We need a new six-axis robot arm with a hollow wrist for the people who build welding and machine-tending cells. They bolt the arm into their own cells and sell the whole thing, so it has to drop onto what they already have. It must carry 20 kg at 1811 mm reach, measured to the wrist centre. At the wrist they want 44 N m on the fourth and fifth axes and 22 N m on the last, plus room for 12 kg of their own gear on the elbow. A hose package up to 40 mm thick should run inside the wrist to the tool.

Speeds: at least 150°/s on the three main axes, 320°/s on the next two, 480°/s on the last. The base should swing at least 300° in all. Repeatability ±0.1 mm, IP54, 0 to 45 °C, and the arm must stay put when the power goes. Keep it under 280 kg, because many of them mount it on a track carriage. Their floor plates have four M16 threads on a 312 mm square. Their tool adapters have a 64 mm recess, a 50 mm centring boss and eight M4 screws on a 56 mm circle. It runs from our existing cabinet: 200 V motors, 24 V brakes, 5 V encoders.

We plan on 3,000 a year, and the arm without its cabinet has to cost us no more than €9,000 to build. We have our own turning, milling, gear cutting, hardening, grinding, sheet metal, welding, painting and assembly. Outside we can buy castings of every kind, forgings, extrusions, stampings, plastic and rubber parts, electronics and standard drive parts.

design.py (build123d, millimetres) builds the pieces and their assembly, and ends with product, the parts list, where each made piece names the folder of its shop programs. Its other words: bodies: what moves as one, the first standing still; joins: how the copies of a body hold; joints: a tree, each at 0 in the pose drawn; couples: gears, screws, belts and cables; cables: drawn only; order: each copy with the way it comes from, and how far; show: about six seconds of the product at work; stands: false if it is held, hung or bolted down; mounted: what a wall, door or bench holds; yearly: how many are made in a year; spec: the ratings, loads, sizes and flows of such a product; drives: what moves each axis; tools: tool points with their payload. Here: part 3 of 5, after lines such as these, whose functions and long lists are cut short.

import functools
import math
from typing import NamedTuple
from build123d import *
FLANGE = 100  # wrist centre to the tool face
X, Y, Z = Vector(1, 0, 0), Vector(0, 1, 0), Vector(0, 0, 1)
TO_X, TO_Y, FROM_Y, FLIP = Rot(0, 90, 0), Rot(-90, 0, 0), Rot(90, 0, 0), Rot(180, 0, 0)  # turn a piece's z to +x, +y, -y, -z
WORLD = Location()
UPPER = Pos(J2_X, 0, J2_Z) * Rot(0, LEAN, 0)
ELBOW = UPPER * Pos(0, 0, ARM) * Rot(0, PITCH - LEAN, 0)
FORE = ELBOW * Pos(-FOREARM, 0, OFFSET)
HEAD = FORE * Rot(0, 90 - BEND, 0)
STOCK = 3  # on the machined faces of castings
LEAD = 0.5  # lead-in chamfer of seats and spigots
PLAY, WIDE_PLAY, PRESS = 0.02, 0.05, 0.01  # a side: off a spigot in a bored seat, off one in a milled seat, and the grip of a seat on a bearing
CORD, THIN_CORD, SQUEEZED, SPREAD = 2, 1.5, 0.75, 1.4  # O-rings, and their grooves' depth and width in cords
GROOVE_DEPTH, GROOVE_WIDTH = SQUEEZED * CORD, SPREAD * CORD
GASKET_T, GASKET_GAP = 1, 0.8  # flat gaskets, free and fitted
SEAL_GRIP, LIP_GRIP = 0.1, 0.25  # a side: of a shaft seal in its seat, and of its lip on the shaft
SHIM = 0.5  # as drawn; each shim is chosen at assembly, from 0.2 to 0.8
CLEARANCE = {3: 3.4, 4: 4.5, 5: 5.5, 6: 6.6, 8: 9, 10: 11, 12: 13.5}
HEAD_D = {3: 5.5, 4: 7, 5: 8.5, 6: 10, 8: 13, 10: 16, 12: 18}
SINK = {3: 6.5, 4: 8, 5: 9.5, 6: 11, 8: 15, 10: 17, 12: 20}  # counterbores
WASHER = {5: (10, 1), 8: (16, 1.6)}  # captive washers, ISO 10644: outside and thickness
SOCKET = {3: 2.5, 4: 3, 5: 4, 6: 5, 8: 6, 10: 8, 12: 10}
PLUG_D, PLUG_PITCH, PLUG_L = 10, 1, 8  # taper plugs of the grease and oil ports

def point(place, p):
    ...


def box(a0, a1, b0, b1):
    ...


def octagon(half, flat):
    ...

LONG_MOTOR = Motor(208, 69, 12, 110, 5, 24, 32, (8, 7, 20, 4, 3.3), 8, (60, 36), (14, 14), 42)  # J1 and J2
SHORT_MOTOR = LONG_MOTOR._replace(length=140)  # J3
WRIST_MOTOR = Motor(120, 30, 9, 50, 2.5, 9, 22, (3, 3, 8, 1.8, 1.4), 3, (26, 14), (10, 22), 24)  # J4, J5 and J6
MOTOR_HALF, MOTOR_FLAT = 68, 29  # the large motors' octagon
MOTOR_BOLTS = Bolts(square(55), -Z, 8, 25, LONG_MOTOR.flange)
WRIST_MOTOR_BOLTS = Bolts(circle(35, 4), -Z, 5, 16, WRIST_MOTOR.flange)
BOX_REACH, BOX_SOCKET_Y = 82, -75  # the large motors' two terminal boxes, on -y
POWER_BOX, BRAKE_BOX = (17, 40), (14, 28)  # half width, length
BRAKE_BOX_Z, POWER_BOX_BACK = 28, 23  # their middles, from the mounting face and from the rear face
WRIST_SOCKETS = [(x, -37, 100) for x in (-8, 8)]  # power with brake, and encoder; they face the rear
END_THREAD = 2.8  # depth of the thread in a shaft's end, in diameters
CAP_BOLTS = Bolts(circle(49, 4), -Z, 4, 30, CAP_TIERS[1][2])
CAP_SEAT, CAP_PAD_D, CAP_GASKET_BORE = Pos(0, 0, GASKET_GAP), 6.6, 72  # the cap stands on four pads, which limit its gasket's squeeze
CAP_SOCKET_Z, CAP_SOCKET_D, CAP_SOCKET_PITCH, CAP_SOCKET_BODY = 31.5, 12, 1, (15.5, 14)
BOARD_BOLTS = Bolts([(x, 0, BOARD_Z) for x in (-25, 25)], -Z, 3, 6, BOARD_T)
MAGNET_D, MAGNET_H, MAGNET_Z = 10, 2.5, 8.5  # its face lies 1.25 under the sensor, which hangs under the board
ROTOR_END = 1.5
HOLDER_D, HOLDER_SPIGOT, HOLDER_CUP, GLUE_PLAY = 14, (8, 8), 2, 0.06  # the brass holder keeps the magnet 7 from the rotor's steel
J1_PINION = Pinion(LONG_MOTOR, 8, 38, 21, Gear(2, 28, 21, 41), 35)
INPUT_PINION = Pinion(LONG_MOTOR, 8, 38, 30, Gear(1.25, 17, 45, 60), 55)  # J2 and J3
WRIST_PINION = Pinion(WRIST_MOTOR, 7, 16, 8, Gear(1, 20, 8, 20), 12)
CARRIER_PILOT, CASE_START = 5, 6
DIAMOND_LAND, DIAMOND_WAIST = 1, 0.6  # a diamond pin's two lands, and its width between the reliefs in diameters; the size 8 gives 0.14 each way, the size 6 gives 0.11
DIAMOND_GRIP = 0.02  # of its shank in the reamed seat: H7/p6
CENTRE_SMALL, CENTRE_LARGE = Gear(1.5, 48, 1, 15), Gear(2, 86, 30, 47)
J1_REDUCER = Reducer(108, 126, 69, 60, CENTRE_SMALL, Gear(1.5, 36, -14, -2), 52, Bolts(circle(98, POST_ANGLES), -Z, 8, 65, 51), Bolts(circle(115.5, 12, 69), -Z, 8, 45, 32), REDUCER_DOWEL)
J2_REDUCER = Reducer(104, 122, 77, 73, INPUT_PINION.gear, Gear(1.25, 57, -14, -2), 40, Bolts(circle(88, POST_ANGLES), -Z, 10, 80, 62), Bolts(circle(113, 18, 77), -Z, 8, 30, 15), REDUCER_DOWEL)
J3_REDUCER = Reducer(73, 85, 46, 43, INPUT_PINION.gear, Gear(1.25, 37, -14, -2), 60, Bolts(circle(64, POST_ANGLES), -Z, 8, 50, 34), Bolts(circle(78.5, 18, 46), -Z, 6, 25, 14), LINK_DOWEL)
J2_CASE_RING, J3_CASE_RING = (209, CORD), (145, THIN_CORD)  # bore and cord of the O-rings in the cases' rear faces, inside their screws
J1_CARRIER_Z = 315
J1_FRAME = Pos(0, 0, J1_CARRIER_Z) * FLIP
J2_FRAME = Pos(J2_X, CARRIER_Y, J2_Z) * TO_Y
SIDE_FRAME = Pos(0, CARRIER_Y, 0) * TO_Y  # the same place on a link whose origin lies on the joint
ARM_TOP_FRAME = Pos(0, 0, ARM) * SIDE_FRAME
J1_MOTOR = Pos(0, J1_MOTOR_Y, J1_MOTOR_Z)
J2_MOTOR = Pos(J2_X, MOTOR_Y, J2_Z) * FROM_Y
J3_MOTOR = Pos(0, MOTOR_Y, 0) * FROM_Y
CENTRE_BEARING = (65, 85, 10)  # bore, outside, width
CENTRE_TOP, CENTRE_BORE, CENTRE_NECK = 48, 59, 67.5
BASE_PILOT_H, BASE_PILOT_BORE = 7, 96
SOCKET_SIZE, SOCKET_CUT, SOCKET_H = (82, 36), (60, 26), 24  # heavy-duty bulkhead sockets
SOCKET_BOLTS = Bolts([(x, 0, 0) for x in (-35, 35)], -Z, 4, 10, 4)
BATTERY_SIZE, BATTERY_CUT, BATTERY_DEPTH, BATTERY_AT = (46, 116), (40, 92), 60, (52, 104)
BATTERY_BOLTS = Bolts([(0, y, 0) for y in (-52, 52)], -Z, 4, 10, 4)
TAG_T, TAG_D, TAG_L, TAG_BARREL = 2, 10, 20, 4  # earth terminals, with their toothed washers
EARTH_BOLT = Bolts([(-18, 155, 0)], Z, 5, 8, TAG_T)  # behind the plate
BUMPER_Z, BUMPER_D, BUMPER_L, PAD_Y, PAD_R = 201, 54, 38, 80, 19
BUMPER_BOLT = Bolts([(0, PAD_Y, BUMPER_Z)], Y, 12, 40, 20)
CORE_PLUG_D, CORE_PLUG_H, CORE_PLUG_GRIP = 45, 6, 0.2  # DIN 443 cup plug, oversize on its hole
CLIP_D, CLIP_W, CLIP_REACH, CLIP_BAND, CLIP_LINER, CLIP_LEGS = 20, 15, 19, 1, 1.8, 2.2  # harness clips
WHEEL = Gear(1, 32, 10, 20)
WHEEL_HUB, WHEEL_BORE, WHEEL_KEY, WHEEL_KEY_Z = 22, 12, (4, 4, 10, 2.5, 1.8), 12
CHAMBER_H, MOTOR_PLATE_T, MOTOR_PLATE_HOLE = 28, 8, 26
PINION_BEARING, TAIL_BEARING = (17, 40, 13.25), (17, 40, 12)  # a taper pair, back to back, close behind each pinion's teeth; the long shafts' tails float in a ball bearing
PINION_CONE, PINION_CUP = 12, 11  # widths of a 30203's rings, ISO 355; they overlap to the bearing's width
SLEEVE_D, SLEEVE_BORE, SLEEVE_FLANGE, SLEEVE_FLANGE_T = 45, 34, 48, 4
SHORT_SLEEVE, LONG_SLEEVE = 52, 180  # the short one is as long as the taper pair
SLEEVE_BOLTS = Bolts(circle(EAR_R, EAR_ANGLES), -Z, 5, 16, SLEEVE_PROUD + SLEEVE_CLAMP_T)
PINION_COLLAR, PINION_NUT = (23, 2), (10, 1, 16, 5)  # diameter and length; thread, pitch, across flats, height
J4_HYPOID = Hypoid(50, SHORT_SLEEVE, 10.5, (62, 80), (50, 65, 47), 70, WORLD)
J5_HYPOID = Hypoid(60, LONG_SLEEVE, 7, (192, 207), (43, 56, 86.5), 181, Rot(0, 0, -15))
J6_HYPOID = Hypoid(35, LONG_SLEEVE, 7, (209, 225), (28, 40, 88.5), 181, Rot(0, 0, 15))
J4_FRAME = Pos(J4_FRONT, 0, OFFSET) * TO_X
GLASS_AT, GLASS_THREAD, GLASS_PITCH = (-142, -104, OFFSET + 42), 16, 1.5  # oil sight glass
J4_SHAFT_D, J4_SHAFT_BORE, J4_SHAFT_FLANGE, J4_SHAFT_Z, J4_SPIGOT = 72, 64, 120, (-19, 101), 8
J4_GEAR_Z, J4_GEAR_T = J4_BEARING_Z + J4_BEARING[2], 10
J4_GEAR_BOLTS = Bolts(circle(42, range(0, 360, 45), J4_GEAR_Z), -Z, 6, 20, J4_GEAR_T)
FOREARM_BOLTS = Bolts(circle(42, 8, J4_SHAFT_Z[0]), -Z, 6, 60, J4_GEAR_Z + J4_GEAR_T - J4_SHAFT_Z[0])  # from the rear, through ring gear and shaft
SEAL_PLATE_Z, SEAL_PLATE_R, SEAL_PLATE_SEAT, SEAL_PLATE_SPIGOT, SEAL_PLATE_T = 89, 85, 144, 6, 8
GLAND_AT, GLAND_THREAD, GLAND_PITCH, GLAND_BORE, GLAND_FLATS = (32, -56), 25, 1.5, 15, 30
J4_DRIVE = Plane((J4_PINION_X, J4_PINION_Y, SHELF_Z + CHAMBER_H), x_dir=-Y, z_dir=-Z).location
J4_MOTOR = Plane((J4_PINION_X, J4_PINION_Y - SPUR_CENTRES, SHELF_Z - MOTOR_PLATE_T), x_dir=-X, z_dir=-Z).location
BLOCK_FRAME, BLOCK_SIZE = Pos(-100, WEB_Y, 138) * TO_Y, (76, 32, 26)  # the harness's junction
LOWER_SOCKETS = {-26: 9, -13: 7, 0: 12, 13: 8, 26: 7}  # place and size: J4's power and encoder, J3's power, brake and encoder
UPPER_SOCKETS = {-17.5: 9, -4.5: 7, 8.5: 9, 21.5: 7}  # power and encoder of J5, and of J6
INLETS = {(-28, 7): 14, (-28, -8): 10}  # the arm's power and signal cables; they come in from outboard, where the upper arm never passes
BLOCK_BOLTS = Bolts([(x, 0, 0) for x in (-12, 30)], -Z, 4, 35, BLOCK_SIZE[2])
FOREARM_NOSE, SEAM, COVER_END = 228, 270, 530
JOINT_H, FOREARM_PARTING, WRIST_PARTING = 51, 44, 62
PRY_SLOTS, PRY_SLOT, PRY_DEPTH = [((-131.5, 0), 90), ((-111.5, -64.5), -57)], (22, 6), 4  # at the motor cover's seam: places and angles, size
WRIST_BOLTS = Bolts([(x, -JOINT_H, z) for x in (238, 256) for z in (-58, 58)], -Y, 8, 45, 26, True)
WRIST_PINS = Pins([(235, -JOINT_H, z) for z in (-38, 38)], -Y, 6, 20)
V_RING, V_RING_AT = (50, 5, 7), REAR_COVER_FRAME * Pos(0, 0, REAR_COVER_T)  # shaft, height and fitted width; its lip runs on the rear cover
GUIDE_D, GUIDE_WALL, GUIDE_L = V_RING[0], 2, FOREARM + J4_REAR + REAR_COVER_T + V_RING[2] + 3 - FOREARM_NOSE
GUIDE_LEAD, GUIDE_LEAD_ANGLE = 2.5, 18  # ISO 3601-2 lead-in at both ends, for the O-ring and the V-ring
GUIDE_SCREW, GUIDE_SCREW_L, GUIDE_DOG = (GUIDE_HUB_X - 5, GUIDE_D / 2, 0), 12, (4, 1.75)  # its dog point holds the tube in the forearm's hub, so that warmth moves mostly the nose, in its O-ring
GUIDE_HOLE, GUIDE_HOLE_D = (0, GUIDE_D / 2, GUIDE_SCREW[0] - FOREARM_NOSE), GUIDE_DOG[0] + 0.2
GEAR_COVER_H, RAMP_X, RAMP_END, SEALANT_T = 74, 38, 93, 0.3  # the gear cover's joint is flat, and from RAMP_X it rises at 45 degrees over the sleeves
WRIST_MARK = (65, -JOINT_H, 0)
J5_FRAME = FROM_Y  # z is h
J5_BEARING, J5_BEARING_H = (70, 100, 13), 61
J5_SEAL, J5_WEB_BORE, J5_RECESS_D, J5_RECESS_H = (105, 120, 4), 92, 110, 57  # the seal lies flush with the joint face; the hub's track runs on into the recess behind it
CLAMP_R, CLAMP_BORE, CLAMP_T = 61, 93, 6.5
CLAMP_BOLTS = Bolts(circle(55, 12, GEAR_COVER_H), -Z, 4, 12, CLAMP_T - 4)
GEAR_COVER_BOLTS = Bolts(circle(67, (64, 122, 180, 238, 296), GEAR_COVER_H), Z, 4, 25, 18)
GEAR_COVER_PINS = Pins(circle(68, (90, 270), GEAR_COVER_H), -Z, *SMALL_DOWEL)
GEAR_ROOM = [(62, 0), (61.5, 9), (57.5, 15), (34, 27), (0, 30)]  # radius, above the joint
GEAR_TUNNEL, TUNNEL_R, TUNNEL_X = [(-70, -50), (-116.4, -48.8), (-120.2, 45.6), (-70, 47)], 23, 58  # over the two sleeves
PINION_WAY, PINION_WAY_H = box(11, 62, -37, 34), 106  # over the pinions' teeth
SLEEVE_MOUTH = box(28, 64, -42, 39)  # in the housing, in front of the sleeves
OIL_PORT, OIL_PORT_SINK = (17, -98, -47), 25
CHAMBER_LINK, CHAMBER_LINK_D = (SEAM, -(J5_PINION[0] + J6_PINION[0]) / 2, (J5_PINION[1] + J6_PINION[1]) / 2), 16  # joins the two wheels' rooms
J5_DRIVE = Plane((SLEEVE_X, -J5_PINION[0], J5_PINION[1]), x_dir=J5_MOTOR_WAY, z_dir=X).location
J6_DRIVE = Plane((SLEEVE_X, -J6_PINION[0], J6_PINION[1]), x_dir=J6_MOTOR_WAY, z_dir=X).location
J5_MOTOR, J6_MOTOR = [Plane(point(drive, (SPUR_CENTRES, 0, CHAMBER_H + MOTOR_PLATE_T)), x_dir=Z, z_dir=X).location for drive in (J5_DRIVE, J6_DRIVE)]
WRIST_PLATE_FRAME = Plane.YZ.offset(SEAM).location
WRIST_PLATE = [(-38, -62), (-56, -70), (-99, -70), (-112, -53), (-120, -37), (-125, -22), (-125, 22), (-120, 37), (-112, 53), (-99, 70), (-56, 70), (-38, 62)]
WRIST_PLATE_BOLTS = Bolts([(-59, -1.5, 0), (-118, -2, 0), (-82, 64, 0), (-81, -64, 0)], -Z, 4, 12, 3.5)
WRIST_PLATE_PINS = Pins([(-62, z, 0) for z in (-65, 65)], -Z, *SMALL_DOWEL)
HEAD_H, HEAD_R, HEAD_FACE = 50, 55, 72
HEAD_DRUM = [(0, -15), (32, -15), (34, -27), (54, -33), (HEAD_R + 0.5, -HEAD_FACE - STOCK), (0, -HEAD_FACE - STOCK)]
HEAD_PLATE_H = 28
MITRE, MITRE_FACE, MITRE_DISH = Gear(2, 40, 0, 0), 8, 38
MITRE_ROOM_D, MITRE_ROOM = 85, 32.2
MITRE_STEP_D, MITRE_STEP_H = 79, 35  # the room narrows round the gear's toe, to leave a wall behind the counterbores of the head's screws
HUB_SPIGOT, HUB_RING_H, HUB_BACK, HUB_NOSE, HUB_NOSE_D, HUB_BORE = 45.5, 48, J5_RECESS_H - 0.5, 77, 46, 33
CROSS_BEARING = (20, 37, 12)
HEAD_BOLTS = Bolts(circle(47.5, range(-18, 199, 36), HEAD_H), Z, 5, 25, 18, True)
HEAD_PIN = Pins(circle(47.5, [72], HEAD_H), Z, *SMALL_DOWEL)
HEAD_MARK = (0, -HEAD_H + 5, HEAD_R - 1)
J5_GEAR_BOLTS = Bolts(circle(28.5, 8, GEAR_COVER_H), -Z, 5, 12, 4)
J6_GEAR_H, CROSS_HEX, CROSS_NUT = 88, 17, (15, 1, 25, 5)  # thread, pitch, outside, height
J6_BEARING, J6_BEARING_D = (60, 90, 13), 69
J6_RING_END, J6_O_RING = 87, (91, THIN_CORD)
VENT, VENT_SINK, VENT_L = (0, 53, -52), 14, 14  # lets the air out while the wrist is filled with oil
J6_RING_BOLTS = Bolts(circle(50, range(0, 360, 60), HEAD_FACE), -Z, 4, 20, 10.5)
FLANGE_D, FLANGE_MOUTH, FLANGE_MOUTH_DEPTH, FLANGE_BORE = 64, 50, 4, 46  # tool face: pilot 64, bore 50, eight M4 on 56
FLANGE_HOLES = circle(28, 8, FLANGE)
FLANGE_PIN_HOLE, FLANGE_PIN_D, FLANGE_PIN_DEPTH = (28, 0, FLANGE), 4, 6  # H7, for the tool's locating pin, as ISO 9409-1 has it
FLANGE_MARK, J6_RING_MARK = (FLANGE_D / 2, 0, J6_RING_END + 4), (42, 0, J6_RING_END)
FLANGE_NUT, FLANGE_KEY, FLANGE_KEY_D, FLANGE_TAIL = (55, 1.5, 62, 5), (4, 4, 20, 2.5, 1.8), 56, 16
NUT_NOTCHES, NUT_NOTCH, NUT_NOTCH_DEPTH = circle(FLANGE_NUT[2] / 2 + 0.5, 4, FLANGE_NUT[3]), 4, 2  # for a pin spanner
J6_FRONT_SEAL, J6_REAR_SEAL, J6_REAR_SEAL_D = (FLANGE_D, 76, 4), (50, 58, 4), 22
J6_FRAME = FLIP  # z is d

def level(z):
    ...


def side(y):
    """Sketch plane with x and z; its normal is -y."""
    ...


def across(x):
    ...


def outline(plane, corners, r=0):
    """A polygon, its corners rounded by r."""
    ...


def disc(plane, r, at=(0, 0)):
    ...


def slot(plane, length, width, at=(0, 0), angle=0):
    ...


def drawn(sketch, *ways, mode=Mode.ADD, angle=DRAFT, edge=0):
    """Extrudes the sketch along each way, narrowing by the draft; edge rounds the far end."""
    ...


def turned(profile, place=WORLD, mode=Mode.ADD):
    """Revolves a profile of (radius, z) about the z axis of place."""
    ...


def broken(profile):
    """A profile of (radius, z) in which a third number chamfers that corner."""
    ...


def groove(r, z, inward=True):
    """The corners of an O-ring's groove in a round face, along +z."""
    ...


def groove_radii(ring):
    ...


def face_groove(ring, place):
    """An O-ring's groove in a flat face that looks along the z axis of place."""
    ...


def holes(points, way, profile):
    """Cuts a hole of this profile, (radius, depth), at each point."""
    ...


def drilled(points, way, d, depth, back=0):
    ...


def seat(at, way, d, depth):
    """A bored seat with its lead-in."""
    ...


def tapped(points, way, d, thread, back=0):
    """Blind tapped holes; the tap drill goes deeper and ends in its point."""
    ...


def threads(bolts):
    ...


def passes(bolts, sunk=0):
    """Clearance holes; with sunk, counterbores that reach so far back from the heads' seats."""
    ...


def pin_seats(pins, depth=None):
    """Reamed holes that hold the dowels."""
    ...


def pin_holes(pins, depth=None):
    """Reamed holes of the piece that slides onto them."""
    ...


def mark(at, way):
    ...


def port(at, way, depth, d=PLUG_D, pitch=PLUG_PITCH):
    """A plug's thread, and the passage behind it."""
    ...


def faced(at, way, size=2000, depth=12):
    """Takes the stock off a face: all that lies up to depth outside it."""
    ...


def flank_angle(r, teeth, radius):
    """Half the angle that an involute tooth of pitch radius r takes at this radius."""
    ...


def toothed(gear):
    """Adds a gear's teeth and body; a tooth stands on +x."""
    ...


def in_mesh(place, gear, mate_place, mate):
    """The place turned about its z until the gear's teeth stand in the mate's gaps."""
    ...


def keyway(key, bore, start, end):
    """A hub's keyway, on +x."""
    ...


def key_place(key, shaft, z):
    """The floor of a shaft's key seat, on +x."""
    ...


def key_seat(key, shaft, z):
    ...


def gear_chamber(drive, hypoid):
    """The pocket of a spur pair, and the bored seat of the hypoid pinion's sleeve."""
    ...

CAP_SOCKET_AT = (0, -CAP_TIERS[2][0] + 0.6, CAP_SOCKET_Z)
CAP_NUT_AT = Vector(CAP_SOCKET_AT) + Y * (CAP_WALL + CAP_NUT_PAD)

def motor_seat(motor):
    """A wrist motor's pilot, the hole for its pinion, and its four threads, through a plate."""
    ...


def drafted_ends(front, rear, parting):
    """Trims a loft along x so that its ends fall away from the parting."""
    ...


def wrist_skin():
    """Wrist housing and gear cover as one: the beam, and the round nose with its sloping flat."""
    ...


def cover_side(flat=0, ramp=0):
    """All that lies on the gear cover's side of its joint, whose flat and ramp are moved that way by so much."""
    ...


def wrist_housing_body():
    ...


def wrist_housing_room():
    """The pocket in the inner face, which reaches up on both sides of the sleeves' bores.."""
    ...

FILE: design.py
def make_wrist_housing():
    with BuildPart() as housing:
        add(wrist_housing_body())
        add(wrist_housing_room(), mode=Mode.SUBTRACT)
        faced((0, -JOINT_H, 0), Y)
        faced((SEAM, 0, 0), X)
        # J5
        extrude(cover_side(), 90, both=True, mode=Mode.SUBTRACT)
        drilled([(0, -GEAR_COVER_H, 0)], -Y, 2 * GEAR_ROOM[0][0], 60)
        extrude(outline(side(-GEAR_COVER_H), SLEEVE_MOUTH, 8), 60, mode=Mode.SUBTRACT)
        seat((0, -GEAR_COVER_H, 0), Y, J5_BEARING[1], GEAR_COVER_H - J5_BEARING_H)
        drilled([(0, -GEAR_COVER_H, 0)], Y, J5_WEB_BORE, 30)
        seat((0, -JOINT_H, 0), -Y, J5_SEAL[1], J5_SEAL[2])
        drilled([(0, -JOINT_H, 0)], -Y, J5_RECESS_D, J5_RECESS_H - JOINT_H)
        threads(CLAMP_BOLTS.at(J5_FRAME))
        passes(GEAR_COVER_BOLTS.at(J5_FRAME), 10)
        pin_seats(GEAR_COVER_PINS.at(J5_FRAME))
        mark(WRIST_MARK, -Y)
        # the rear end
        for drive, hypoid in ((J5_DRIVE, J5_HYPOID), (J6_DRIVE, J6_HYPOID)):
            gear_chamber(drive, hypoid)
            holes([point(drive, -Z * hypoid.seat)], -X, [(SLEEVE_D / 2, 0), (0, SLEEVE_D / 2 * math.tan(math.radians(31)))])  # the drill's point
        drilled([CHAMBER_LINK], -X, CHAMBER_LINK_D, CHAMBER_H + SLEEVE_FLANGE_T)
        threads(WRIST_PLATE_BOLTS.at(WRIST_PLATE_FRAME))
        pin_seats(WRIST_PLATE_PINS.at(WRIST_PLATE_FRAME))
        for at, angle in PRY_SLOTS:
            extrude(slot(across(SEAM), *PRY_SLOT, at, angle), -PRY_DEPTH, mode=Mode.SUBTRACT)
        threads(WRIST_BOLTS)
        pin_seats(WRIST_PINS)
    return housing.part


@functools.cache
def gear_cover_dome():
    """The gear cover's outside, drawn down to the parting."""
    with BuildPart() as dome:
        add(wrist_skin())
        drawn(outline(side(2 - GEAR_COVER_H), box(-100, RAMP_END, -100, 100)), -Y * 60, mode=Mode.INTERSECT)
    return dome.part


@functools.cache
def gear_cover_body():
    with BuildPart() as body:
        add(gear_cover_dome())
        extrude(cover_side(-3, -2), 90, both=True, mode=Mode.INTERSECT)
    return body.part


@functools.cache
def gear_cover_room():
    """Room for the two ring gears and their pinions, and a tunnel for the sleeves.."""
    with BuildSketch(across(TUNNEL_X - 2)) as arch:
        Polygon(*reversed(GEAR_TUNNEL), align=None)
        fillet([v for v in arch.vertices() if v.X < -GEAR_COVER_H], TUNNEL_R)
    with BuildPart() as tunnel:
        extrude(arch.sketch, RAMP_END - TUNNEL_X + 4, dir=X)
        drafted_ends(TUNNEL_X - 1, RAMP_END + 10, GEAR_COVER_H - 4)
    with BuildPart() as room:
        turned([(0, -4), (GEAR_ROOM[0][0] + 0.2, -4), *GEAR_ROOM[1:]], J5_FRAME * Pos(0, 0, GEAR_COVER_H))
        drawn(outline(side(4 - GEAR_COVER_H), PINION_WAY, 6), Y * (GEAR_COVER_H - 4 - PINION_WAY_H), edge=2)
        add(tunnel.part)
        drawn(disc(side(-118), OIL_PORT_SINK / 2 + 4, (OIL_PORT[0], OIL_PORT[2])), Y * (118 + OIL_PORT[1] + PLUG_L + 1), mode=Mode.SUBTRACT)
    return room.part


def make_gear_cover():
    with BuildPart() as cover:
        add(gear_cover_body())
        add(gear_cover_room(), mode=Mode.SUBTRACT)
        extrude(cover_side(0, SEALANT_T), 90, both=True, mode=Mode.INTERSECT)
        threads(GEAR_COVER_BOLTS.at(J5_FRAME))
        pin_holes(GEAR_COVER_PINS.at(J5_FRAME))
        drilled([OIL_PORT], -Y, OIL_PORT_SINK, 30)
        port(OIL_PORT, Y, 0)
    return cover.part


def make_wrist_motor_plate():
    own = WRIST_PLATE_FRAME.inverse()
    with BuildPart() as plate:
        extrude(outline(Plane.XY, WRIST_PLATE, 3), MOTOR_PLATE_T)
        for motor in (J5_MOTOR, J6_MOTOR):
            motor_seat(own * motor)
        passes(WRIST_PLATE_BOLTS, MOTOR_PLATE_T)
        pin_holes(WRIST_PLATE_PINS, MOTOR_PLATE_T)
    return plate.part


GUIDE_TIP = GUIDE_D / 2 - GUIDE_LEAD * math.tan(math.radians(GUIDE_LEAD_ANGLE))
GUIDE_PROFILE = [(GUIDE_D / 2 - GUIDE_WALL, 0), (GUIDE_TIP, 0), (GUIDE_D / 2, GUIDE_LEAD), (GUIDE_D / 2, GUIDE_L - GUIDE_LEAD), (GUIDE_TIP, GUIDE_L), (GUIDE_D / 2 - GUIDE_WALL, GUIDE_L)]


def make_guide_tube():
    with BuildPart() as tube:
        turned(GUIDE_PROFILE)
        drilled([GUIDE_HOLE], -Y, GUIDE_HOLE_D, 2 * GUIDE_WALL)
    return tube.part


CLAMP_PROFILE = broken([(CLAMP_BORE / 2, SHIM), (J5_BEARING[1] / 2, SHIM), (J5_BEARING[1] / 2, 0), (CLAMP_R, 0, LEAD), (CLAMP_R, CLAMP_T, 0.3), (CLAMP_BORE / 2, CLAMP_T, 3.5)])


def make_j5_clamp_ring():
    """Nips the split outer ring of the J5 bearing through a shim; its bore is chamfered under the ring gear."""
    with BuildPart() as ring:
        turned(CLAMP_PROFILE)
        passes(CLAMP_BOLTS.at(Pos(0, 0, -GEAR_COVER_H)), CLAMP_T)
    return ring.part


J5_HUB_PROFILE = broken([(CROSS_BEARING[1] / 2, HUB_SPIGOT, 0.3), (MITRE_ROOM_D / 2 - WIDE_PLAY, HUB_SPIGOT, LEAD), *groove(MITRE_ROOM_D / 2 - WIDE_PLAY, HUB_RING_H),
                         (MITRE_ROOM_D / 2 - WIDE_PLAY, HEAD_H), (J5_SEAL[0] / 2, HEAD_H, LEAD), (J5_SEAL[0] / 2, HUB_BACK, LEAD), (41, HUB_BACK),
                         (41, J5_BEARING_H), (J5_BEARING[0] / 2, J5_BEARING_H), (J5_BEARING[0] / 2, GEAR_COVER_H, LEAD), (HUB_NOSE_D / 2 - PLAY, GEAR_COVER_H), (HUB_NOSE_D / 2 - PLAY, HUB_NOSE, LEAD), (CROSS_BEARING[1] / 2, HUB_NOSE, 0.3),
                         (CROSS_BEARING[1] / 2, HUB_NOSE - CROSS_BEARING[2]), (HUB_BORE / 2, HUB_NOSE - CROSS_BEARING[2]), (HUB_BORE / 2, HUB_SPIGOT + CROSS_BEARING[2]), (CROSS_BEARING[1] / 2, HUB_SPIGOT + CROSS_BEARING[2])])


def make_j5_hub():
    with BuildPart() as hub:
        turned(J5_HUB_PROFILE)
        drilled(HEAD_BOLTS.points, Z, HEAD_BOLTS.d, 10)
        pin_seats(HEAD_PIN, 10)
        threads(J5_GEAR_BOLTS)
    return hub.part


# ================================================================ wrist head
@functools.cache
def wrist_head_body():
    face, outer = -HEAD_FACE - STOCK, -HEAD_H - 5
    with BuildPart() as plate:  # the side plate, round about J5
        with BuildSketch(side(outer)) as shape:
            Polygon((-HEAD_R - 1, face), (HEAD_R + 1, face), (HEAD_R - 1, 1.5), (1 - HEAD_R, 1.5), align=None)
            Circle(math.hypot(HEAD_R - 1, 1.5))
        extrude(shape.sketch, -outer, dir=Y)
        extrude(outline(Plane.YZ, [(outer, face), (0, face), (-2, -34), (-HEAD_PLATE_H, -28), (-HEAD_PLATE_H - 1.8, 60), (outer + 2.8, 60)]), 70, both=True, mode=Mode.INTERSECT)
    with BuildPart() as body:
        turned(HEAD_DRUM)
        extrude(outline(Plane.YZ, box(-70, -HEAD_H, -100, 0)), 70, both=True, mode=Mode.SUBTRACT)
        add(plate.part)
    return body.part


@functools.cache
def wrist_head_room():
    with BuildPart() as room:
        r = MITRE_ROOM_D / 2 - 2.5
        turned([(0, MITRE_ROOM + 2.5), (r - 1, MITRE_ROOM + 2.5), (r, HEAD_FACE + 8), (0, HEAD_FACE + 8)], J6_FRAME)
    return room.part


def make_wrist_head():
    with BuildPart() as head:
        add(wrist_head_body())
        add(wrist_head_room(), mode=Mode.SUBTRACT)
        faced((0, 0, -HEAD_FACE), -Z)
        faced((0, -HEAD_H, 0), -Y)
        seat((0, -HEAD_H, 0), Y, MITRE_ROOM_D, HEAD_H - MITRE_STEP_H)
        drilled([(0, -MITRE_STEP_H, 0)], Y, MITRE_STEP_D, MITRE_STEP_H - MITRE_ROOM)
        drilled([(0, 0, -HEAD_FACE)], Z, MITRE_ROOM_D, HEAD_FACE - MITRE_ROOM)
        seat((0, 0, -HEAD_FACE), Z, J6_BEARING[1], HEAD_FACE - J6_BEARING_D)
        seat((0, 0, -MITRE_ROOM), Z, J6_REAR_SEAL[1], MITRE_ROOM - J6_REAR_SEAL_D)
        drilled([(0, 0, -MITRE_ROOM)], Z, J6_REAR_SEAL[0] + 2, 20)
        threads(J6_RING_BOLTS.at(J6_FRAME))
        passes(HEAD_BOLTS.at(J5_FRAME), 8)
        pin_holes(HEAD_PIN.at(J5_FRAME))
        mark(HEAD_MARK, -Z)
        drilled([VENT], Y, VENT_SINK, 4)
        port(VENT, -Y, VENT_L)
    return head.part


J6_REBATE, J6_STEP = (J6_BEARING[1] / 2 + SPREAD * THIN_CORD, HEAD_FACE + SQUEEZED * THIN_CORD), J6_BEARING_D + J6_BEARING[2] + SHIM
J6_RING_PROFILE = broken([(J6_BEARING[1] / 2, J6_REBATE[1], 0.3), J6_REBATE, (J6_REBATE[0], HEAD_FACE), (HEAD_R, HEAD_FACE), (HEAD_R, J6_RING_END, LEAD),
                          (J6_FRONT_SEAL[1] / 2, J6_RING_END, LEAD), (J6_FRONT_SEAL[1] / 2, J6_STEP), (J6_BEARING[1] / 2, J6_STEP)])


def make_j6_bearing_ring():
    with BuildPart() as ring:
        turned(J6_RING_PROFILE)
        faced((0, HEAD_H, 0), Y)  # a flat that clears the forearm
        passes(J6_RING_BOLTS, 6)
        mark(J6_RING_MARK, -Z)
    return ring.part


FLANGE_NUT_D = MITRE_DISH - FLANGE_NUT[3]
FLANGE_PROFILE = broken([(FLANGE_BORE / 2, FLANGE_TAIL, LEAD), (J6_REAR_SEAL[0] / 2, FLANGE_TAIL, LEAD), (J6_REAR_SEAL[0] / 2, FLANGE_NUT_D), (FLANGE_NUT[0] / 2, FLANGE_NUT_D, 1), (FLANGE_NUT[0] / 2, J6_BEARING_D - 0.5), (FLANGE_NUT[0] / 2, J6_BEARING_D + 0.5),
                         (J6_BEARING[0] / 2, J6_BEARING_D + 0.5, LEAD), (J6_BEARING[0] / 2, J6_BEARING_D + J6_BEARING[2]), (FLANGE_D / 2, J6_BEARING_D + J6_BEARING[2], LEAD), (FLANGE_D / 2, FLANGE, LEAD),
                         (FLANGE_MOUTH / 2, FLANGE, 0.3), (FLANGE_MOUTH / 2, FLANGE - FLANGE_MOUTH_DEPTH), (FLANGE_BORE / 2, FLANGE - FLANGE_MOUTH_DEPTH)])


def make_tool_flange():
    with BuildPart() as flange:
        turned(FLANGE_PROFILE)
        key_seat(FLANGE_KEY, FLANGE_NUT[0], FLANGE_KEY_D)
        tapped(FLANGE_HOLES, -Z, 4, 8)
        drilled([FLANGE_PIN_HOLE], -Z, FLANGE_PIN_D, FLANGE_PIN_DEPTH)
        mark(FLANGE_MARK, -X)
    return flange.part


def flange_nut_profile(bore):
    _, _, outside, height = FLANGE_NUT
    return broken([(bore / 2, 0), (outside / 2, 0, LEAD), (outside / 2, height, LEAD), (bore / 2, height)])


def make_flange_nut():
    with BuildPart() as nut:
        turned(flange_nut_profile(FLANGE_NUT[0]))
        drilled(NUT_NOTCHES, -Z, NUT_NOTCH, NUT_NOTCH_DEPTH)
    return nut.part


# ================================================================ bought: screws, keys, plugs
def hex_socket(z, across_flats, depth):
    with BuildSketch(level(z)) as hexagon:
        RegularPolygon(across_flats / 2, 6, major_radius=False)
    extrude(hexagon.sketch, -depth, mode=Mode.SUBTRACT)


@functools.cache
def make_cap_screw(d, length, washer=False):
    """z = 0 is the face that bears on the work: the head's, or that of its captive washer."""
    head, (outside, under) = HEAD_D[d] / 2, WASHER[d] if washer else (0, 0)
    collar = [(outside / 2, 0), (outside / 2, under)] if washer else []
    with BuildPart() as screw:
        turned(broken([(0, under - length), (d / 2, under - length, 0.12 * d), (d / 2, 0), *collar, (head, under), (head, under + d, 0.1 * d), (0, under + d)]))
        hex_socket(under + d, SOCKET[d], 0.55 * d)
    return screw.part


def make_button_screw():
    d, length = SLEEVE_BOLTS.d, SLEEVE_BOLTS.length
    with BuildPart() as screw:
        with BuildSketch(Plane.XZ):
            with BuildLine():
                Polyline((1.9, 2.75), (0, 2.75), (0, -length), (d / 2 - 0.6, -length), (d / 2, 0.6 - length), (d / 2, 0), (4.75, 0), (4.75, 0.4))
                RadiusArc((4.75, 0.4), (1.9, 2.75), -5)
            make_face()
        revolve(axis=Axis.Z)
        hex_socket(2.75, 3, 1.6)
    return screw.part


def make_set_screw():
    with BuildPart() as screw:
        dog, shoulder = GUIDE_DOG[0] / 2, GUIDE_DOG[1] - GUIDE_SCREW_L
        turned(broken([(0, -GUIDE_SCREW_L), (dog, -GUIDE_SCREW_L), (dog, shoulder), (3, shoulder, 0.6), (3, 0), (0, 0)]))
        hex_socket(0, 3, 3.5)
    return screw.part


def make_pinion_nut():
    d, _, flats, height = PINION_NUT
    with BuildPart() as nut:
        with BuildSketch():
            RegularPolygon(flats / 2, 6, major_radius=False)
        extrude(amount=height)
        turned([(d / 2, 0), (flats / 2, 0), (flats / 2 + 1.3, 1), (flats / 2 + 1.3, height - 1), (flats / 2, height), (d / 2, height)], mode=Mode.INTERSECT)
    return nut.part


def make_ring_nut(sizes):
    d, _, outside, height = sizes
    with BuildPart() as nut:
        turned(broken([(d / 2, 0), (outside / 2, 0, 1), (outside / 2, height, LEAD), (d / 2, height)]))
        with PolarLocations(outside / 2, 4):
            Box(3, 4, 3 * height, mode=Mode.SUBTRACT)
    return nut.part


@functools.cache
def make_dowel(d, length):
    with BuildPart() as dowel:
        turned(broken([(0, 0), (d / 2, 0, 0.1 * d), (d / 2, length, 0.1 * d), (0, length)]))
    return dowel.part


@functools.cache
def make_diamond_pin(d, length):
    """A round shank that is pressed in, and a head that is PLAY under size and relieved along x."""
    shank, head, land, waist = (d + DIAMOND_GRIP) / 2, (d - PLAY) / 2, DIAMOND_LAND / 2, DIAMOND_WAIST * d / 2
    corner = math.sqrt(head ** 2 - land ** 2)
    with BuildPart() as pin:
        turned(broken([(0, 0), (shank, 0, 0.1 * d), (shank, length / 2), (head, length / 2), (head, length, 0.1 * d), (0, length)]))
        for s in (-1, 1):
            relief = [(land, d), (land, corner), (waist, 0), (land, -corner), (land, -d), (d, -d), (d, d)]
            extrude(outline(level(length / 2), [(s * x, y) for x, y in relief]), length, mode=Mode.SUBTRACT)
    return pin.part


@functools.cache
def make_key(key):
    with BuildPart() as part:
        extrude(slot(Plane.XY, key[2], key[0]), key[1])
    return part.part


def make_taper_plug():
    with BuildPart() as plug:
        turned(broken([(0, -PLUG_L), (PLUG_D / 2, -PLUG_L, 0.6), (PLUG_D / 2, 0, 0.6), (0, 0)]))
        hex_socket(0, 5, 4)
    return plug.part


def make_sight_glass():
    with BuildPart() as glass:
        turned(broken([(0, -PLUG_L), (GLASS_THREAD / 2, -PLUG_L, 0.8), (GLASS_THREAD / 2, 0), (11, 0), (11, 6, 1), (6, 6), (6, 5), (0, 5)]))
    return glass.part


def make_core_plug():
    r = (CORE_PLUG_D + CORE_PLUG_GRIP) / 2
    with BuildPart() as plug:
        turned(broken([(0, -CORE_PLUG_H), (r, -CORE_PLUG_H, 1), (r, 0), (r - 1.5, 0), (r - 1.5, 1.5 - CORE_PLUG_H), (0, 1.5 - CORE_PLUG_H)]))
    return plug.part


def make_bumper_bush():
    with BuildPart() as bush:
        turned([(CLEARANCE[12] / 2, 0), (BUMPER_D / 2 - 3, 0), (BUMPER_D / 2 - 3, 3), (12, 3), (12, BUMPER_BOLT.grip), (CLEARANCE[12] / 2, BUMPER_BOLT.grip)])
    return bush.part


def make_bumper():
    with BuildPart() as bumper:
        turned(broken([(BUMPER_D / 2 - 3, 0), (BUMPER_D / 2, 0), (BUMPER_D / 2, BUMPER_L, 1.5), (SINK[12] / 2, BUMPER_L), (SINK[12] / 2, BUMPER_BOLT.grip), (12, BUMPER_BOLT.grip), (12, 3), (BUMPER_D / 2 - 3, 3)]))
    return bumper.part


# ================================================================ bought: bearings and seals
@functools.cache
def make_bearing_ring(sizes, outer, rollers=False, faces=None):
    bore, outside, width = sizes[0] / 2, sizes[1] / 2, sizes[2]
    start, end = faces or (0, width)
    split = (bore + outside) / 2 - 0.5 if rollers else bore + 0.32 * (outside - bore) + 0.05
    ridge, r = 0.27 * width, split + (0.05 if outer else -0.05)
    track = [(r, end), (r, width / 2 + ridge), (r + ridge, width / 2), (r, width / 2 - ridge), (r, start)]
    with BuildPart() as ring:
        turned(broken([*[(outside if outer else bore, z, 0.3) for z in (start, end)], *track]))
    return ring.part


def make_pinion_bearing_ring(outer):
    """The cup, or the cone with its rollers; z = 0 is the cone's back face."""
    width = PINION_BEARING[2]
    return make_bearing_ring(PINION_BEARING, outer, True, (width - PINION_CUP, width) if outer else (0, PINION_CONE))


def make_shaft_seal(sizes):
    """z = 0 is the air side."""
    r, width = sizes[0] / 2, sizes[2]
    room = sizes[1] / 2 + SEAL_GRIP - r
    shell = [(0.93, 0), (1, 0.1), (1, 0.9), (0.93, 1), (0.76, 1), (0.72, 0.28)]
    lip = [(0.3, 0.28), (0.3, 0.55), (0.41, 0.6), (0.41, 0.75), (0.3, 0.95), (0.23, 0.95), (-LIP_GRIP / width, 0.7), (0.2, 0.28), (0.22, 0)]
    with BuildPart() as seal:
        turned([*[(r + a * room, b * width) for a, b in shell], *[(r + a * width, b * width) for a, b in lip]])
    return seal.part


def make_v_ring():
    """z = 0 is the face on which its lip runs."""
    r, height, width = V_RING[0] / 2 - 2 * LIP_GRIP, *V_RING[1:]
    with BuildPart() as ring:
        turned([(r, 2.5), (r + height - 0.5, -LIP_GRIP), (r + height, 0.5), (r + 2, 3), (r + height, 3), (r + height, 4), (r + 3, width), (r, width)])
    return ring.part


def ring_for(r, inward=True):
    """Bore and cord of the O-ring for a groove in a spigot, or in a bore, of radius r."""
    return round(2 * (r - GROOVE_DEPTH if inward else r + GROOVE_DEPTH - CORD)), CORD


@functools.cache
def make_o_ring(bore, cord):
    with BuildPart() as ring:
        Torus((bore + cord) / 2, cord / 2)
    return ring.part


@functools.cache
def make_shim(bore, outside):
    with BuildPart() as shim:
        turned(box(bore / 2 + WIDE_PLAY, outside / 2 - WIDE_PLAY, 0, SHIM))
    return shim.part


def make_sealant():
    """The liquid gasket on the ramp, as the gear cover's screws press it."""
    with BuildPart() as sealant:
        add(wrist_skin())
        extrude(cover_side() - cover_side(-1, SEALANT_T), 90, both=True, mode=Mode.INTERSECT)
        add(gear_cover_room(), mode=Mode.SUBTRACT)
    return sealant.part


# ================================================================ bought: servo motors
def journals(motor):
    """The rotor's radius in the front shield, and in the brake and the rear shield."""
    return motor.shaft / 2 + 3, motor.shaft / 2 - 1


@functools.cache
def make_motor_housing(motor):
    large, (front, rear) = motor.half > MOTOR_HALF, journals(motor)
    pilot = motor.pilot / 2 - WIDE_PLAY
    with BuildPart() as housing:
        extrude(outline(Plane.XY, octagon(motor.half, 0.83 * motor.half if large else motor.half - 1.5)), motor.flange)
        extrude(outline(Plane.XY, octagon(MOTOR_HALF, MOTOR_FLAT) if large else octagon(motor.half, 12.5)), motor.length)
        turned(broken([(0, -motor.pilot_h), (pilot, -motor.pilot_h, LEAD), *(groove(pilot, -motor.pilot_h / 2) if large else []), (pilot, 0), (0, 0)]))
        passes(MOTOR_BOLTS if large else WRIST_MOTOR_BOLTS)
        if large:
            for (half, length), z in ((POWER_BOX, motor.length - POWER_BOX_BACK), (BRAKE_BOX, BRAKE_BOX_Z)):
                extrude(outline(side(-BOX_REACH), box(-half, half, z - length / 2, z + length / 2), 3), BOX_REACH - MOTOR_HALF, dir=Y)
                for s in (-1, 1):  # a keyed socket in each side
                    drilled([(s * half, BOX_SOCKET_Y, z)], -s * X, 11, 5)
            drilled([(0, -BOX_REACH, BRAKE_BOX_Z)], Y, 14, 3)
            for x, y, z in BOARD_BOLTS.points:
                extrude(disc(level(motor.length), 4, (x, y)), z)
            for p in CAP_BOLTS.points:
                extrude(disc(level(motor.length), CAP_PAD_D / 2, (p.X, p.Y)), GASKET_GAP)
            for bolts in (BOARD_BOLTS, CAP_BOLTS.at(CAP_SEAT)):
                threads(bolts.at(Pos(0, 0, motor.length)))
        else:
            for x, y, z in WRIST_SOCKETS:
                extrude(outline(level(z), box(x - 6.5, x + 6.5, y - 6.5, -motor.half + 1), 2), -22)
                drilled([(x, y, z)], -Z, 9, 6)
        end = motor.length + 1 if large else motor.length - 3
        inside = (motor.shields[0], motor.length - motor.shields[1])
        turned([(0, -6), (front + 0.04, -6), (front + 0.04, inside[0]), (motor.stator[0], inside[0]), (motor.stator[0], inside[1]), (rear + 0.04, inside[1]), (rear + 0.04, end), (0, end)], mode=Mode.SUBTRACT)
    return housing.part

@functools.cache
def make_motor_stator(motor):
    """The twelve-slot lamination stack with its end windings."""
    outside, bore = motor.stator
    head = 0.2 * outside
    start, end = motor.shields[0] + 2, motor.brake_z - 2
    with BuildPart() as stator:
        turned(broken([(bore + 2, start, 2), (outside - 3, start, 2), (outside - 3, start + head), (outside, start + head), (outside, end - head), (outside - 3, end - head), (outside - 3, end, 2), (bore + 2, end, 2),
                       (bore + 2, end - head), (bore, end - head), (bore, start + head), (bore + 2, start + head)]))
        with PolarLocations(bore, 12):
            Box(3, 0.08 * bore, 2 * motor.length, mode=Mode.SUBTRACT)
    return stator.part


@functools.cache
def make_motor_brake(motor):
    """Plate, friction disc, armature and coil body."""
    outside, bore, length = 0.9 * motor.stator[0], journals(motor)[1] + 0.5, motor.brake
    with BuildPart() as brake:
        turned([(bore, 0), (outside, 0), (outside, 0.1 * length), (0.8 * outside, 0.1 * length), (0.8 * outside, 0.25 * length), (outside, 0.25 * length), (outside, length), (bore, length)])
    return brake.part


@functools.cache
def make_motor_rotor(motor):
    large, (front, rear) = motor.half > MOTOR_HALF, journals(motor)
    core, head = motor.stator[1] - 0.5, 0.2 * motor.stator[0] + 2
    collar, end = motor.shields[0] + 0.1, motor.length + (ROTOR_END if large else -3.1)
    with BuildPart() as rotor:
        turned(broken([(0, -motor.shaft_l), (motor.shaft / 2, -motor.shaft_l, LEAD), (motor.shaft / 2, -motor.pilot_h), (front, -motor.pilot_h), (front, collar), (front + 3, collar), (front + 3, collar + head), (core, collar + head),
                       (core, motor.brake_z - head), (rear + 3, motor.brake_z - head), (rear + 3, motor.brake_z - 0.1), (rear, motor.brake_z - 0.1), (rear, end), (0, end)]))
        key_seat(motor.key, motor.shaft, motor.key_z)
        tapped([(0, 0, -motor.shaft_l)], Z, motor.end_screw, END_THREAD * motor.end_screw)
        if large:
            seat((0, 0, end), -Z, HOLDER_SPIGOT[0] + GLUE_PLAY, HOLDER_SPIGOT[1] + 1)
    return rotor.part


def make_magnet():
    with BuildPart() as magnet:
        turned(broken([(0, 0), (MAGNET_D / 2, 0, 0.2), (MAGNET_D / 2, MAGNET_H, 0.2), (0, MAGNET_H)]))
    return magnet.part


def make_encoder_socket():
    """An angled socket; its keyed mouth faces +x."""
    d, length = CAP_SOCKET_BODY
    with BuildPart() as socket:
        turned(broken([(0, -7), (CAP_SOCKET_D / 2, -7, LEAD), (CAP_SOCKET_D / 2, 0), (d / 2, 0), (d / 2, length, 1.5), (0, length)]))
        drilled([(d / 2, 0, length / 2)], -X, 8, 5)
    return socket.part


# ================================================================ bought: cycloidal reducers
MAIN_BEARING = 4
DISC_RIM, CASE_LIP = 4, 1.2  # between these the cycloid discs reach out to the pin ring; they are drawn as one with the carrier


def main_bearings(reducer, r):
    """The corners of the two races and of the cycloid discs' rim between them, along +z."""
    front, rear = [[(r, z - MAIN_BEARING), (r + MAIN_BEARING / 2, z), (r, z + MAIN_BEARING)] for z in (CASE_START + 6, reducer.carrier_l - 6)]
    play = r - reducer.bore
    start, end = front[-1][1] + 1 - play, min(rear[0][1] - 1, reducer.length - reducer.case_bolts.thread - 6) + play
    return [*front, (r, start), (r + DISC_RIM, start), (r + DISC_RIM, end), (r, end), *rear]


def crank_profile(reducer, play):
    """A crankshaft, with the zone of its two eccentrics."""
    r, lobe, end = 0.11 * reducer.bore + play, 0.11 * reducer.bore + 3 + play, reducer.carrier_l - 1
    return [(r, -2), (r, 14 - play), (lobe, 14 - play), (lobe, end - 14 + play), (r, end - 14 + play), (r, end + 20 * play)]


def make_reducer_case(reducer):
    hollow, outside = reducer is J1_REDUCER, reducer.case - WIDE_PLAY
    ring_z = case_ring_z(reducer)
    with BuildPart() as case:
        turned(broken([(reducer.bore + 0.03, CASE_START), (outside, CASE_START, 1), (outside, reducer.length, LEAD), (reducer.bore + 0.03, reducer.length, LEAD),
                       *reversed([*main_bearings(reducer, reducer.bore + 0.03), *(groove(reducer.bore + 0.03, ring_z, False) if hollow else [])])]))
        if not hollow:  # a lip for the O-ring
            turned(box(groove_radii(case_ring(reducer))[0] - CASE_LIP, reducer.bore + 1, reducer.carrier_l + 0.5, reducer.length))
            face_groove(case_ring(reducer), Pos(0, 0, reducer.length))
        pin_holes(reducer.case_pin)
        threads(reducer.case_bolts)
    return case.part


def case_ring(reducer):
    return ring_for(reducer.bore, False) if reducer is J1_REDUCER else J2_CASE_RING if reducer is J2_REDUCER else J3_CASE_RING


def case_ring_z(reducer):
    return reducer.length - (BASE_PILOT_H if reducer is J1_REDUCER else SQUEEZED * case_ring(reducer)[1]) / 2


def make_reducer_carrier(reducer):
    hollow, outside = reducer is J1_REDUCER, reducer.bore - WIDE_PLAY
    bore = CENTRE_BEARING[1] / 2 - 3 if hollow else 12
    with BuildPart() as carrier:
        turned(broken([(bore, 0), (outside, 0, LEAD), *groove(outside, CARRIER_PILOT / 2), *main_bearings(reducer, outside), (outside, reducer.carrier_l, 0.3), (bore, reducer.carrier_l)]))
        if hollow:
            seat((0, 0, 0), Z, CENTRE_BEARING[1], CENTRE_BEARING[2])
        holes(reducer.cranks, Z, crank_profile(reducer, 0.05))
        passes(reducer.carrier_bolts)
        drilled(reducer.carrier_bolts.seats, Z, HEAD_D[reducer.carrier_bolts.d] + 1, reducer.carrier_l)  # the heads lie in the rear flange, behind the discs
        pin_holes(reducer.carrier_pin)
    return carrier.part


def make_reducer_crank(reducer):
    profile = crank_profile(reducer, 0)
    with BuildPart() as crank:
        toothed(reducer.planet)
        turned([(0, profile[0][1]), *profile, (0, profile[-1][1])])
    return crank.part


# ================================================================ bought: hypoid reducers and mitre gears; the hypoid teeth are not drawn
def make_hypoid_pinion(hypoid):
    journal, collar, tail, thread = PINION_BEARING[0] / 2, PINION_COLLAR[0] / 2, WHEEL_BORE / 2, PINION_NUT[0] / 2
    (heel, toe), shoulder = hypoid.head, -hypoid.sleeve - SHIM
    with BuildPart() as shaft:
        turned(broken([(0, -toe), (hypoid.head_r - 1, -toe, LEAD), (hypoid.head_r, -heel), (journal, 4 - heel), (journal, shoulder - PINION_COLLAR[1] - 2), (collar, shoulder - PINION_COLLAR[1]), (collar, shoulder), (journal, shoulder),
                       (journal, -1, LEAD), (tail, -1), (tail, WHEEL.end - 1, LEAD), (thread, WHEEL.end - 1), (thread, CHAMBER_H - 1, LEAD), (0, CHAMBER_H - 1)]))
        key_seat(WHEEL_KEY, WHEEL_BORE, WHEEL_KEY_Z)
    return shaft.part


def hypoid_rim(hypoid, floor):
    inside, outside, top = hypoid.rim
    return [(outside, top, LEAD), (inside, top, LEAD), (inside, floor)]


J4_SHIM_D, J5_SHIM_D = 116, 82


def shim_seat(bore, z, outside):
    """A ring gear's flat back: it lies on the gear shim, and nips the bearing's inner ring through the inner shim."""
    return [(bore, z + SHIM, LEAD), (outside / 2, z + SHIM), (outside / 2, z + 1)]


def make_j4_ring_gear():
    bore, top = J4_SHAFT_D / 2 + PLAY, J4_GEAR_Z + J4_GEAR_T
    with BuildPart() as gear:
        turned(broken([*shim_seat(bore, J4_GEAR_Z, J4_SHIM_D), (J4_HYPOID.rim[1], J4_GEAR_Z + 1), *hypoid_rim(J4_HYPOID, top), (bore, top)]))
        passes(J4_GEAR_BOLTS)
        passes(FOREARM_BOLTS)
    return gear.part


def make_j5_ring_gear():
    bore, top, waist, back = HUB_NOSE_D / 2, GEAR_COVER_H + J5_GEAR_BOLTS.grip, CLAMP_BORE / 2 - 1, GEAR_COVER_H + CLAMP_T + 0.5
    with BuildPart() as gear:
        turned(broken([*shim_seat(bore, GEAR_COVER_H, J5_SHIM_D), (waist, GEAR_COVER_H + 1), (waist, back, 3.5), (J5_HYPOID.rim[1], back), *hypoid_rim(J5_HYPOID, top), (bore, top)]))
        passes(J5_GEAR_BOLTS)
    return gear.part


def make_j6_ring_gear():
    hub, face, web, rim = CROSS_BEARING[0] / 2 + 2.6, HUB_NOSE + SHIM, J6_GEAR_H - 4, J6_HYPOID.rim[1]
    with BuildPart() as gear:
        turned(broken([(0, face), (hub, face), (hub + 4, web), (rim - 6, web), (rim - 5, web - 4), (rim, web - 4), *hypoid_rim(J6_HYPOID, J6_GEAR_H), (0, J6_GEAR_H)]))
        hex_socket(J6_GEAR_H, CROSS_HEX + PLAY, J6_GEAR_H - HUB_NOSE)
    return gear.part


def mitre_gear(back):
    """Straight bevel teeth of 45 degrees about an apex at the origin, on a body that ends in this profile."""
    cone = MITRE.r * math.sqrt(2)  # from the apex to the heel; also the radius of the equivalent spur gear
    toe, teeth, root = 1 - MITRE_FACE / cone, MITRE.teeth * math.sqrt(2), 1.25 * MITRE.module
    heel = Plane((MITRE.r, 0, MITRE.r), x_dir=(1, 0, -1), z_dir=(1, 0, 1))
    flank = [(r * math.cos(a) - cone, r * math.sin(a)) for r in (cone + f * MITRE.module for f in (-1.5, -0.7, -0.2, 0.4, 1)) for a in [flank_angle(cone, teeth, r)]]
    corners = [heel.from_local_coords(p) for p in [*flank, *[(e, -t) for e, t in reversed(flank)]]]
    tooth = Solid.make_loft([Wire.make_polygon([p * f for p in corners]) for f in (1, toe)], ruled=True)
    foot = (MITRE.r - root / math.sqrt(2), MITRE.r + root / math.sqrt(2))
    small, large = [(foot[0] * f, foot[1] * f) for f in (toe - 0.005, 1.005)]
    turned(broken([(back[-1][0], MITRE_DISH), (small[0] - MITRE_DISH + small[1], MITRE_DISH), small, large, *back]))
    with PolarLocations(0, MITRE.teeth):
        add(tooth)


def make_mitre_shaft():
    r, thread = CROSS_BEARING[0] / 2, CROSS_NUT[0] / 2
    with BuildPart() as shaft:
        mitre_gear([(36, 44), (r + 2.6, 44), (r + 2.6, HUB_SPIGOT - SHIM), (r, HUB_SPIGOT - SHIM), (r, HUB_NOSE - 0.5, 0.3), (thread, HUB_NOSE - 0.5), (thread, J6_GEAR_H + CROSS_NUT[3] + 1, LEAD), (0, J6_GEAR_H + CROSS_NUT[3] + 1)])
        with BuildSketch(level(HUB_NOSE - 0.5)):
            RegularPolygon(CROSS_HEX / 2, 6, major_radius=False)
        extrude(amount=J6_GEAR_H - HUB_NOSE - 0.5)
    return shaft.part


def make_mitre_wheel():
    bore = FLANGE_NUT[0] / 2 + PLAY
    with BuildPart() as wheel:
        mitre_gear([(34, 46), (34, J6_BEARING_D - SHIM, LEAD), (bore, J6_BEARING_D - SHIM, LEAD)])
        keyway(FLANGE_KEY, FLANGE_NUT[0], MITRE_DISH, J6_BEARING_D)
    return wheel.part


# ================================================================ bought: the harness's fittings
def flanged_box(size, bolts, body, height):
    extrude(outline(Plane.XY, box(-size[0] / 2, size[0] / 2, -size[1] / 2, size[1] / 2), 3), bolts.grip)
    extrude(outline(Plane.XY, box(-body[0] / 2, body[0] / 2, -body[1] / 2, body[1] / 2), 3), height)
    passes(bolts)


SOCKET_DEPTH = 16
POWER_INSERT, SIGNAL_INSERT = ((48, 30), (5.5, 6.5), 2.5), ((56, 18), (6, 3.5), 1)  # mouth, pitches and pin: neither plug enters the other's socket


def make_bulkhead_socket(mouth, pitch, pin):
    """Its mouth is keyed by one corner."""
    inside, (x, y) = (SOCKET_CUT[0] - 1, SOCKET_CUT[1] - 1), [size / 2 for size in mouth]
    with BuildPart() as socket:
        flanged_box(SOCKET_SIZE, SOCKET_BOLTS, (SOCKET_CUT[0], SOCKET_SIZE[1]), SOCKET_H)
        flanged_box(inside, SOCKET_BOLTS, inside, -SOCKET_DEPTH)
        extrude(outline(level(SOCKET_H), [(-x, -y), (x - 4, -y), (x, 4 - y), (x, y), (-x, y)]), -14, mode=Mode.SUBTRACT)
        drilled([((i - 3.5) * pitch[0], (k - 1.5) * pitch[1], SOCKET_H - 14) for i in range(8) for k in range(4)], -Z, pin, 6)
    return socket.part


def make_battery_case():
    inside = (BATTERY_CUT[0] - 1, BATTERY_CUT[1] - 1)
    with BuildPart() as case:
        flanged_box(BATTERY_SIZE, BATTERY_BOLTS, BATTERY_CUT, 10)
        flanged_box(inside, BATTERY_BOLTS, inside, -BATTERY_DEPTH)
    return case.part


def make_junction_block():
    length, width, height = BLOCK_SIZE
    with BuildPart() as block:
        extrude(outline(Plane.XY, box(-length / 2, length / 2, -width / 2, width / 2), 3), height)
        passes(BLOCK_BOLTS)
        for sockets, way in ((LOWER_SOCKETS, Y), (UPPER_SOCKETS, -Y)):
            for x, d in sockets.items():
                drilled([Vector(x, 0, height / 2) + way * width / 2], -way, d, 4)
        for at, d in INLETS.items():
            drilled([(*at, height)], -Z, d, 4)
    return block.part


CLIP_AXIS = CLIP_D / 2 + CLIP_LINER + CLIP_BAND  # above the seat


def make_clip():
    """A rubber-lined P-clip; the cables run along y and the screw stands at +x."""
    with BuildPart() as clip:
        with BuildSketch(Plane.XZ):
            with Locations((0, CLIP_AXIS)):
                Circle(CLIP_AXIS)
            Polygon(*box(0, CLIP_REACH + CLIP_W / 2, 0, CLIP_LEGS), align=None)
            with Locations((0, CLIP_AXIS)):
                Circle(CLIP_D / 2, mode=Mode.SUBTRACT)
        extrude(amount=CLIP_W / 2, both=True)
        drilled([(CLIP_REACH, 0, 0)], Z, 6.4, CLIP_LEGS)
    return clip.part


def make_gland():
    with BuildPart() as gland:
        with BuildSketch():
            RegularPolygon(GLAND_FLATS / 2, 6, major_radius=False)
        extrude(amount=5)
        turned(broken([(0, -9), (GLAND_THREAD / 2, -9, LEAD), (GLAND_THREAD / 2, 0), (GLAND_THREAD / 2 + 1, 0), (GLAND_THREAD / 2 + 1, 20, 4), (0, 20)]))
        drilled([(0, 0, 20)], -Z, GLAND_BORE, 30)
    return gland.part


def make_panel_nut(d, flats, height):
    with BuildPart() as nut:
        with BuildSketch():
            RegularPolygon(flats / 2, 6, major_radius=False)
            Circle(d / 2, mode=Mode.SUBTRACT)
        extrude(amount=-height)
    return nut.part


def make_earth_tag():
    """A crimped ring terminal on its toothed washer; the wire leaves toward -x."""
    with BuildPart() as tag:
        extrude(disc(Plane.XY, TAG_D / 2), TAG_T)
        extrude(outline(Plane.XY, box(-TAG_L / 2, 0, -TAG_BARREL / 2, TAG_BARREL / 2)), TAG_T)
        extrude(disc(across(-TAG_L), TAG_BARREL / 2, (0, TAG_BARREL / 2 + 0.5)), TAG_L / 2 + 2)
        drilled([(0, 0, 0)], Z, CLEARANCE[EARTH_BOLT.d], TAG_T)
    return tag.part


# ================================================================ places
def pinion_on(motor, sizes):
    return motor * Pos(0, 0, -sizes.gap) * FLIP


def planets_round(frame, reducer, sun):
    return [in_mesh(frame * Pos(p), reducer.planet, sun, reducer.sun) for p in reducer.cranks]


def plug_at(frame, at, way):
    return frame * Plane(Vector(at), z_dir=way).location


AXES = ["J1", "J2", "J3", "J4", "J5", "J6"]
J3_FRAME, J4_AT, J5_AT, J6_AT = ELBOW * SIDE_FRAME, ELBOW * J4_FRAME, HEAD * J5_FRAME, HEAD * J6_FRAME
SIDE_AT = FORE * J5_FRAME  # J5, on the forearm's side
REDUCERS, REDUCER_AT = [J1_REDUCER, J2_REDUCER, J3_REDUCER], [J1_FRAME, J2_FRAME, J3_FRAME]
CASE_AT = [J1_FRAME, UPPER * SIDE_FRAME, UPPER * ARM_TOP_FRAME]
HYPOIDS, DRIVE_AT = [J4_HYPOID, J5_HYPOID, J6_HYPOID], [ELBOW * J4_DRIVE, FORE * J5_DRIVE, FORE * J6_DRIVE]
MOTORS = [LONG_MOTOR, LONG_MOTOR, SHORT_MOTOR, WRIST_MOTOR, WRIST_MOTOR, WRIST_MOTOR]
MOTOR_AT = [J1_MOTOR, J2_MOTOR, ELBOW * J3_MOTOR, ELBOW * J4_MOTOR, FORE * J5_MOTOR, FORE * J6_MOTOR]
PINIONS = [J1_PINION, INPUT_PINION, INPUT_PINION, WRIST_PINION, WRIST_PINION, WRIST_PINION]
CENTRE_AT = Pos(0, 0, J1_CARRIER_Z)
MATES = [(CENTRE_AT, CENTRE_LARGE), None, None, *[(drive, WHEEL) for drive in DRIVE_AT]]
PINION_AT = [in_mesh(pinion_on(at, sizes), sizes.gear, *mate) if mate else pinion_on(at, sizes) for at, sizes, mate in zip(MOTOR_AT, PINIONS, MATES)]
ROTOR_AT = [at * FLIP * Pos(0, 0, sizes.gap) for at, sizes in zip(PINION_AT, PINIONS)]
PLANET_AT = [planets_round(*each) for each in zip(REDUCER_AT, REDUCERS, [CENTRE_AT, *PINION_AT[1:3]])]
MOTOR_KEY_AT = [at * key_place(motor.key, motor.shaft, motor.key_z).location for at, motor in zip(ROTOR_AT, MOTORS)]
CAP_AT = [at * Pos(0, 0, motor.length) for at, motor in zip(MOTOR_AT[:3], MOTORS)]
CAP_ON = [at * CAP_SEAT for at in CAP_AT]
SOCKET_NUT_AT = [at * Plane(CAP_NUT_AT, x_dir=X, z_dir=-Y).location for at in CAP_ON]
ENCODER_SOCKET_AT = [at * Plane(CAP_SOCKET_AT, x_dir=way, z_dir=-Y).location for at, way in zip(CAP_ON, (X, X, -X))]
CENTRE_BEARING_AT = [CENTRE_AT * Pos(0, 0, z) for z in (-CENTRE_BEARING[2], CENTRE_TOP)]
PAIR_AT = [drive * Pos(0, 0, -hypoid.sleeve) for drive, hypoid in zip(DRIVE_AT, HYPOIDS)]  # the front of each taper pair
PINION_BEARING_AT = [at * place for at in PAIR_AT for place in (Pos(0, 0, SHORT_SLEEVE) * FLIP, WORLD)]
TAIL_BEARING_AT = [drive * Pos(0, 0, -TAIL_BEARING[2]) for drive in DRIVE_AT[1:]]
CLAMP_AT = [drive * hypoid.clamp for drive, hypoid in zip(DRIVE_AT, HYPOIDS)]
CROSS_BEARING_AT = [J5_AT * Pos(0, 0, h) for h in (HUB_SPIGOT, HUB_NOSE - CROSS_BEARING[2])]
CROSS_AT = J5_AT * Rot(0, 0, 180 / MITRE.teeth)
SEAL_PLATE_AT = J4_AT * Pos(0, 0, SEAL_PLATE_Z)
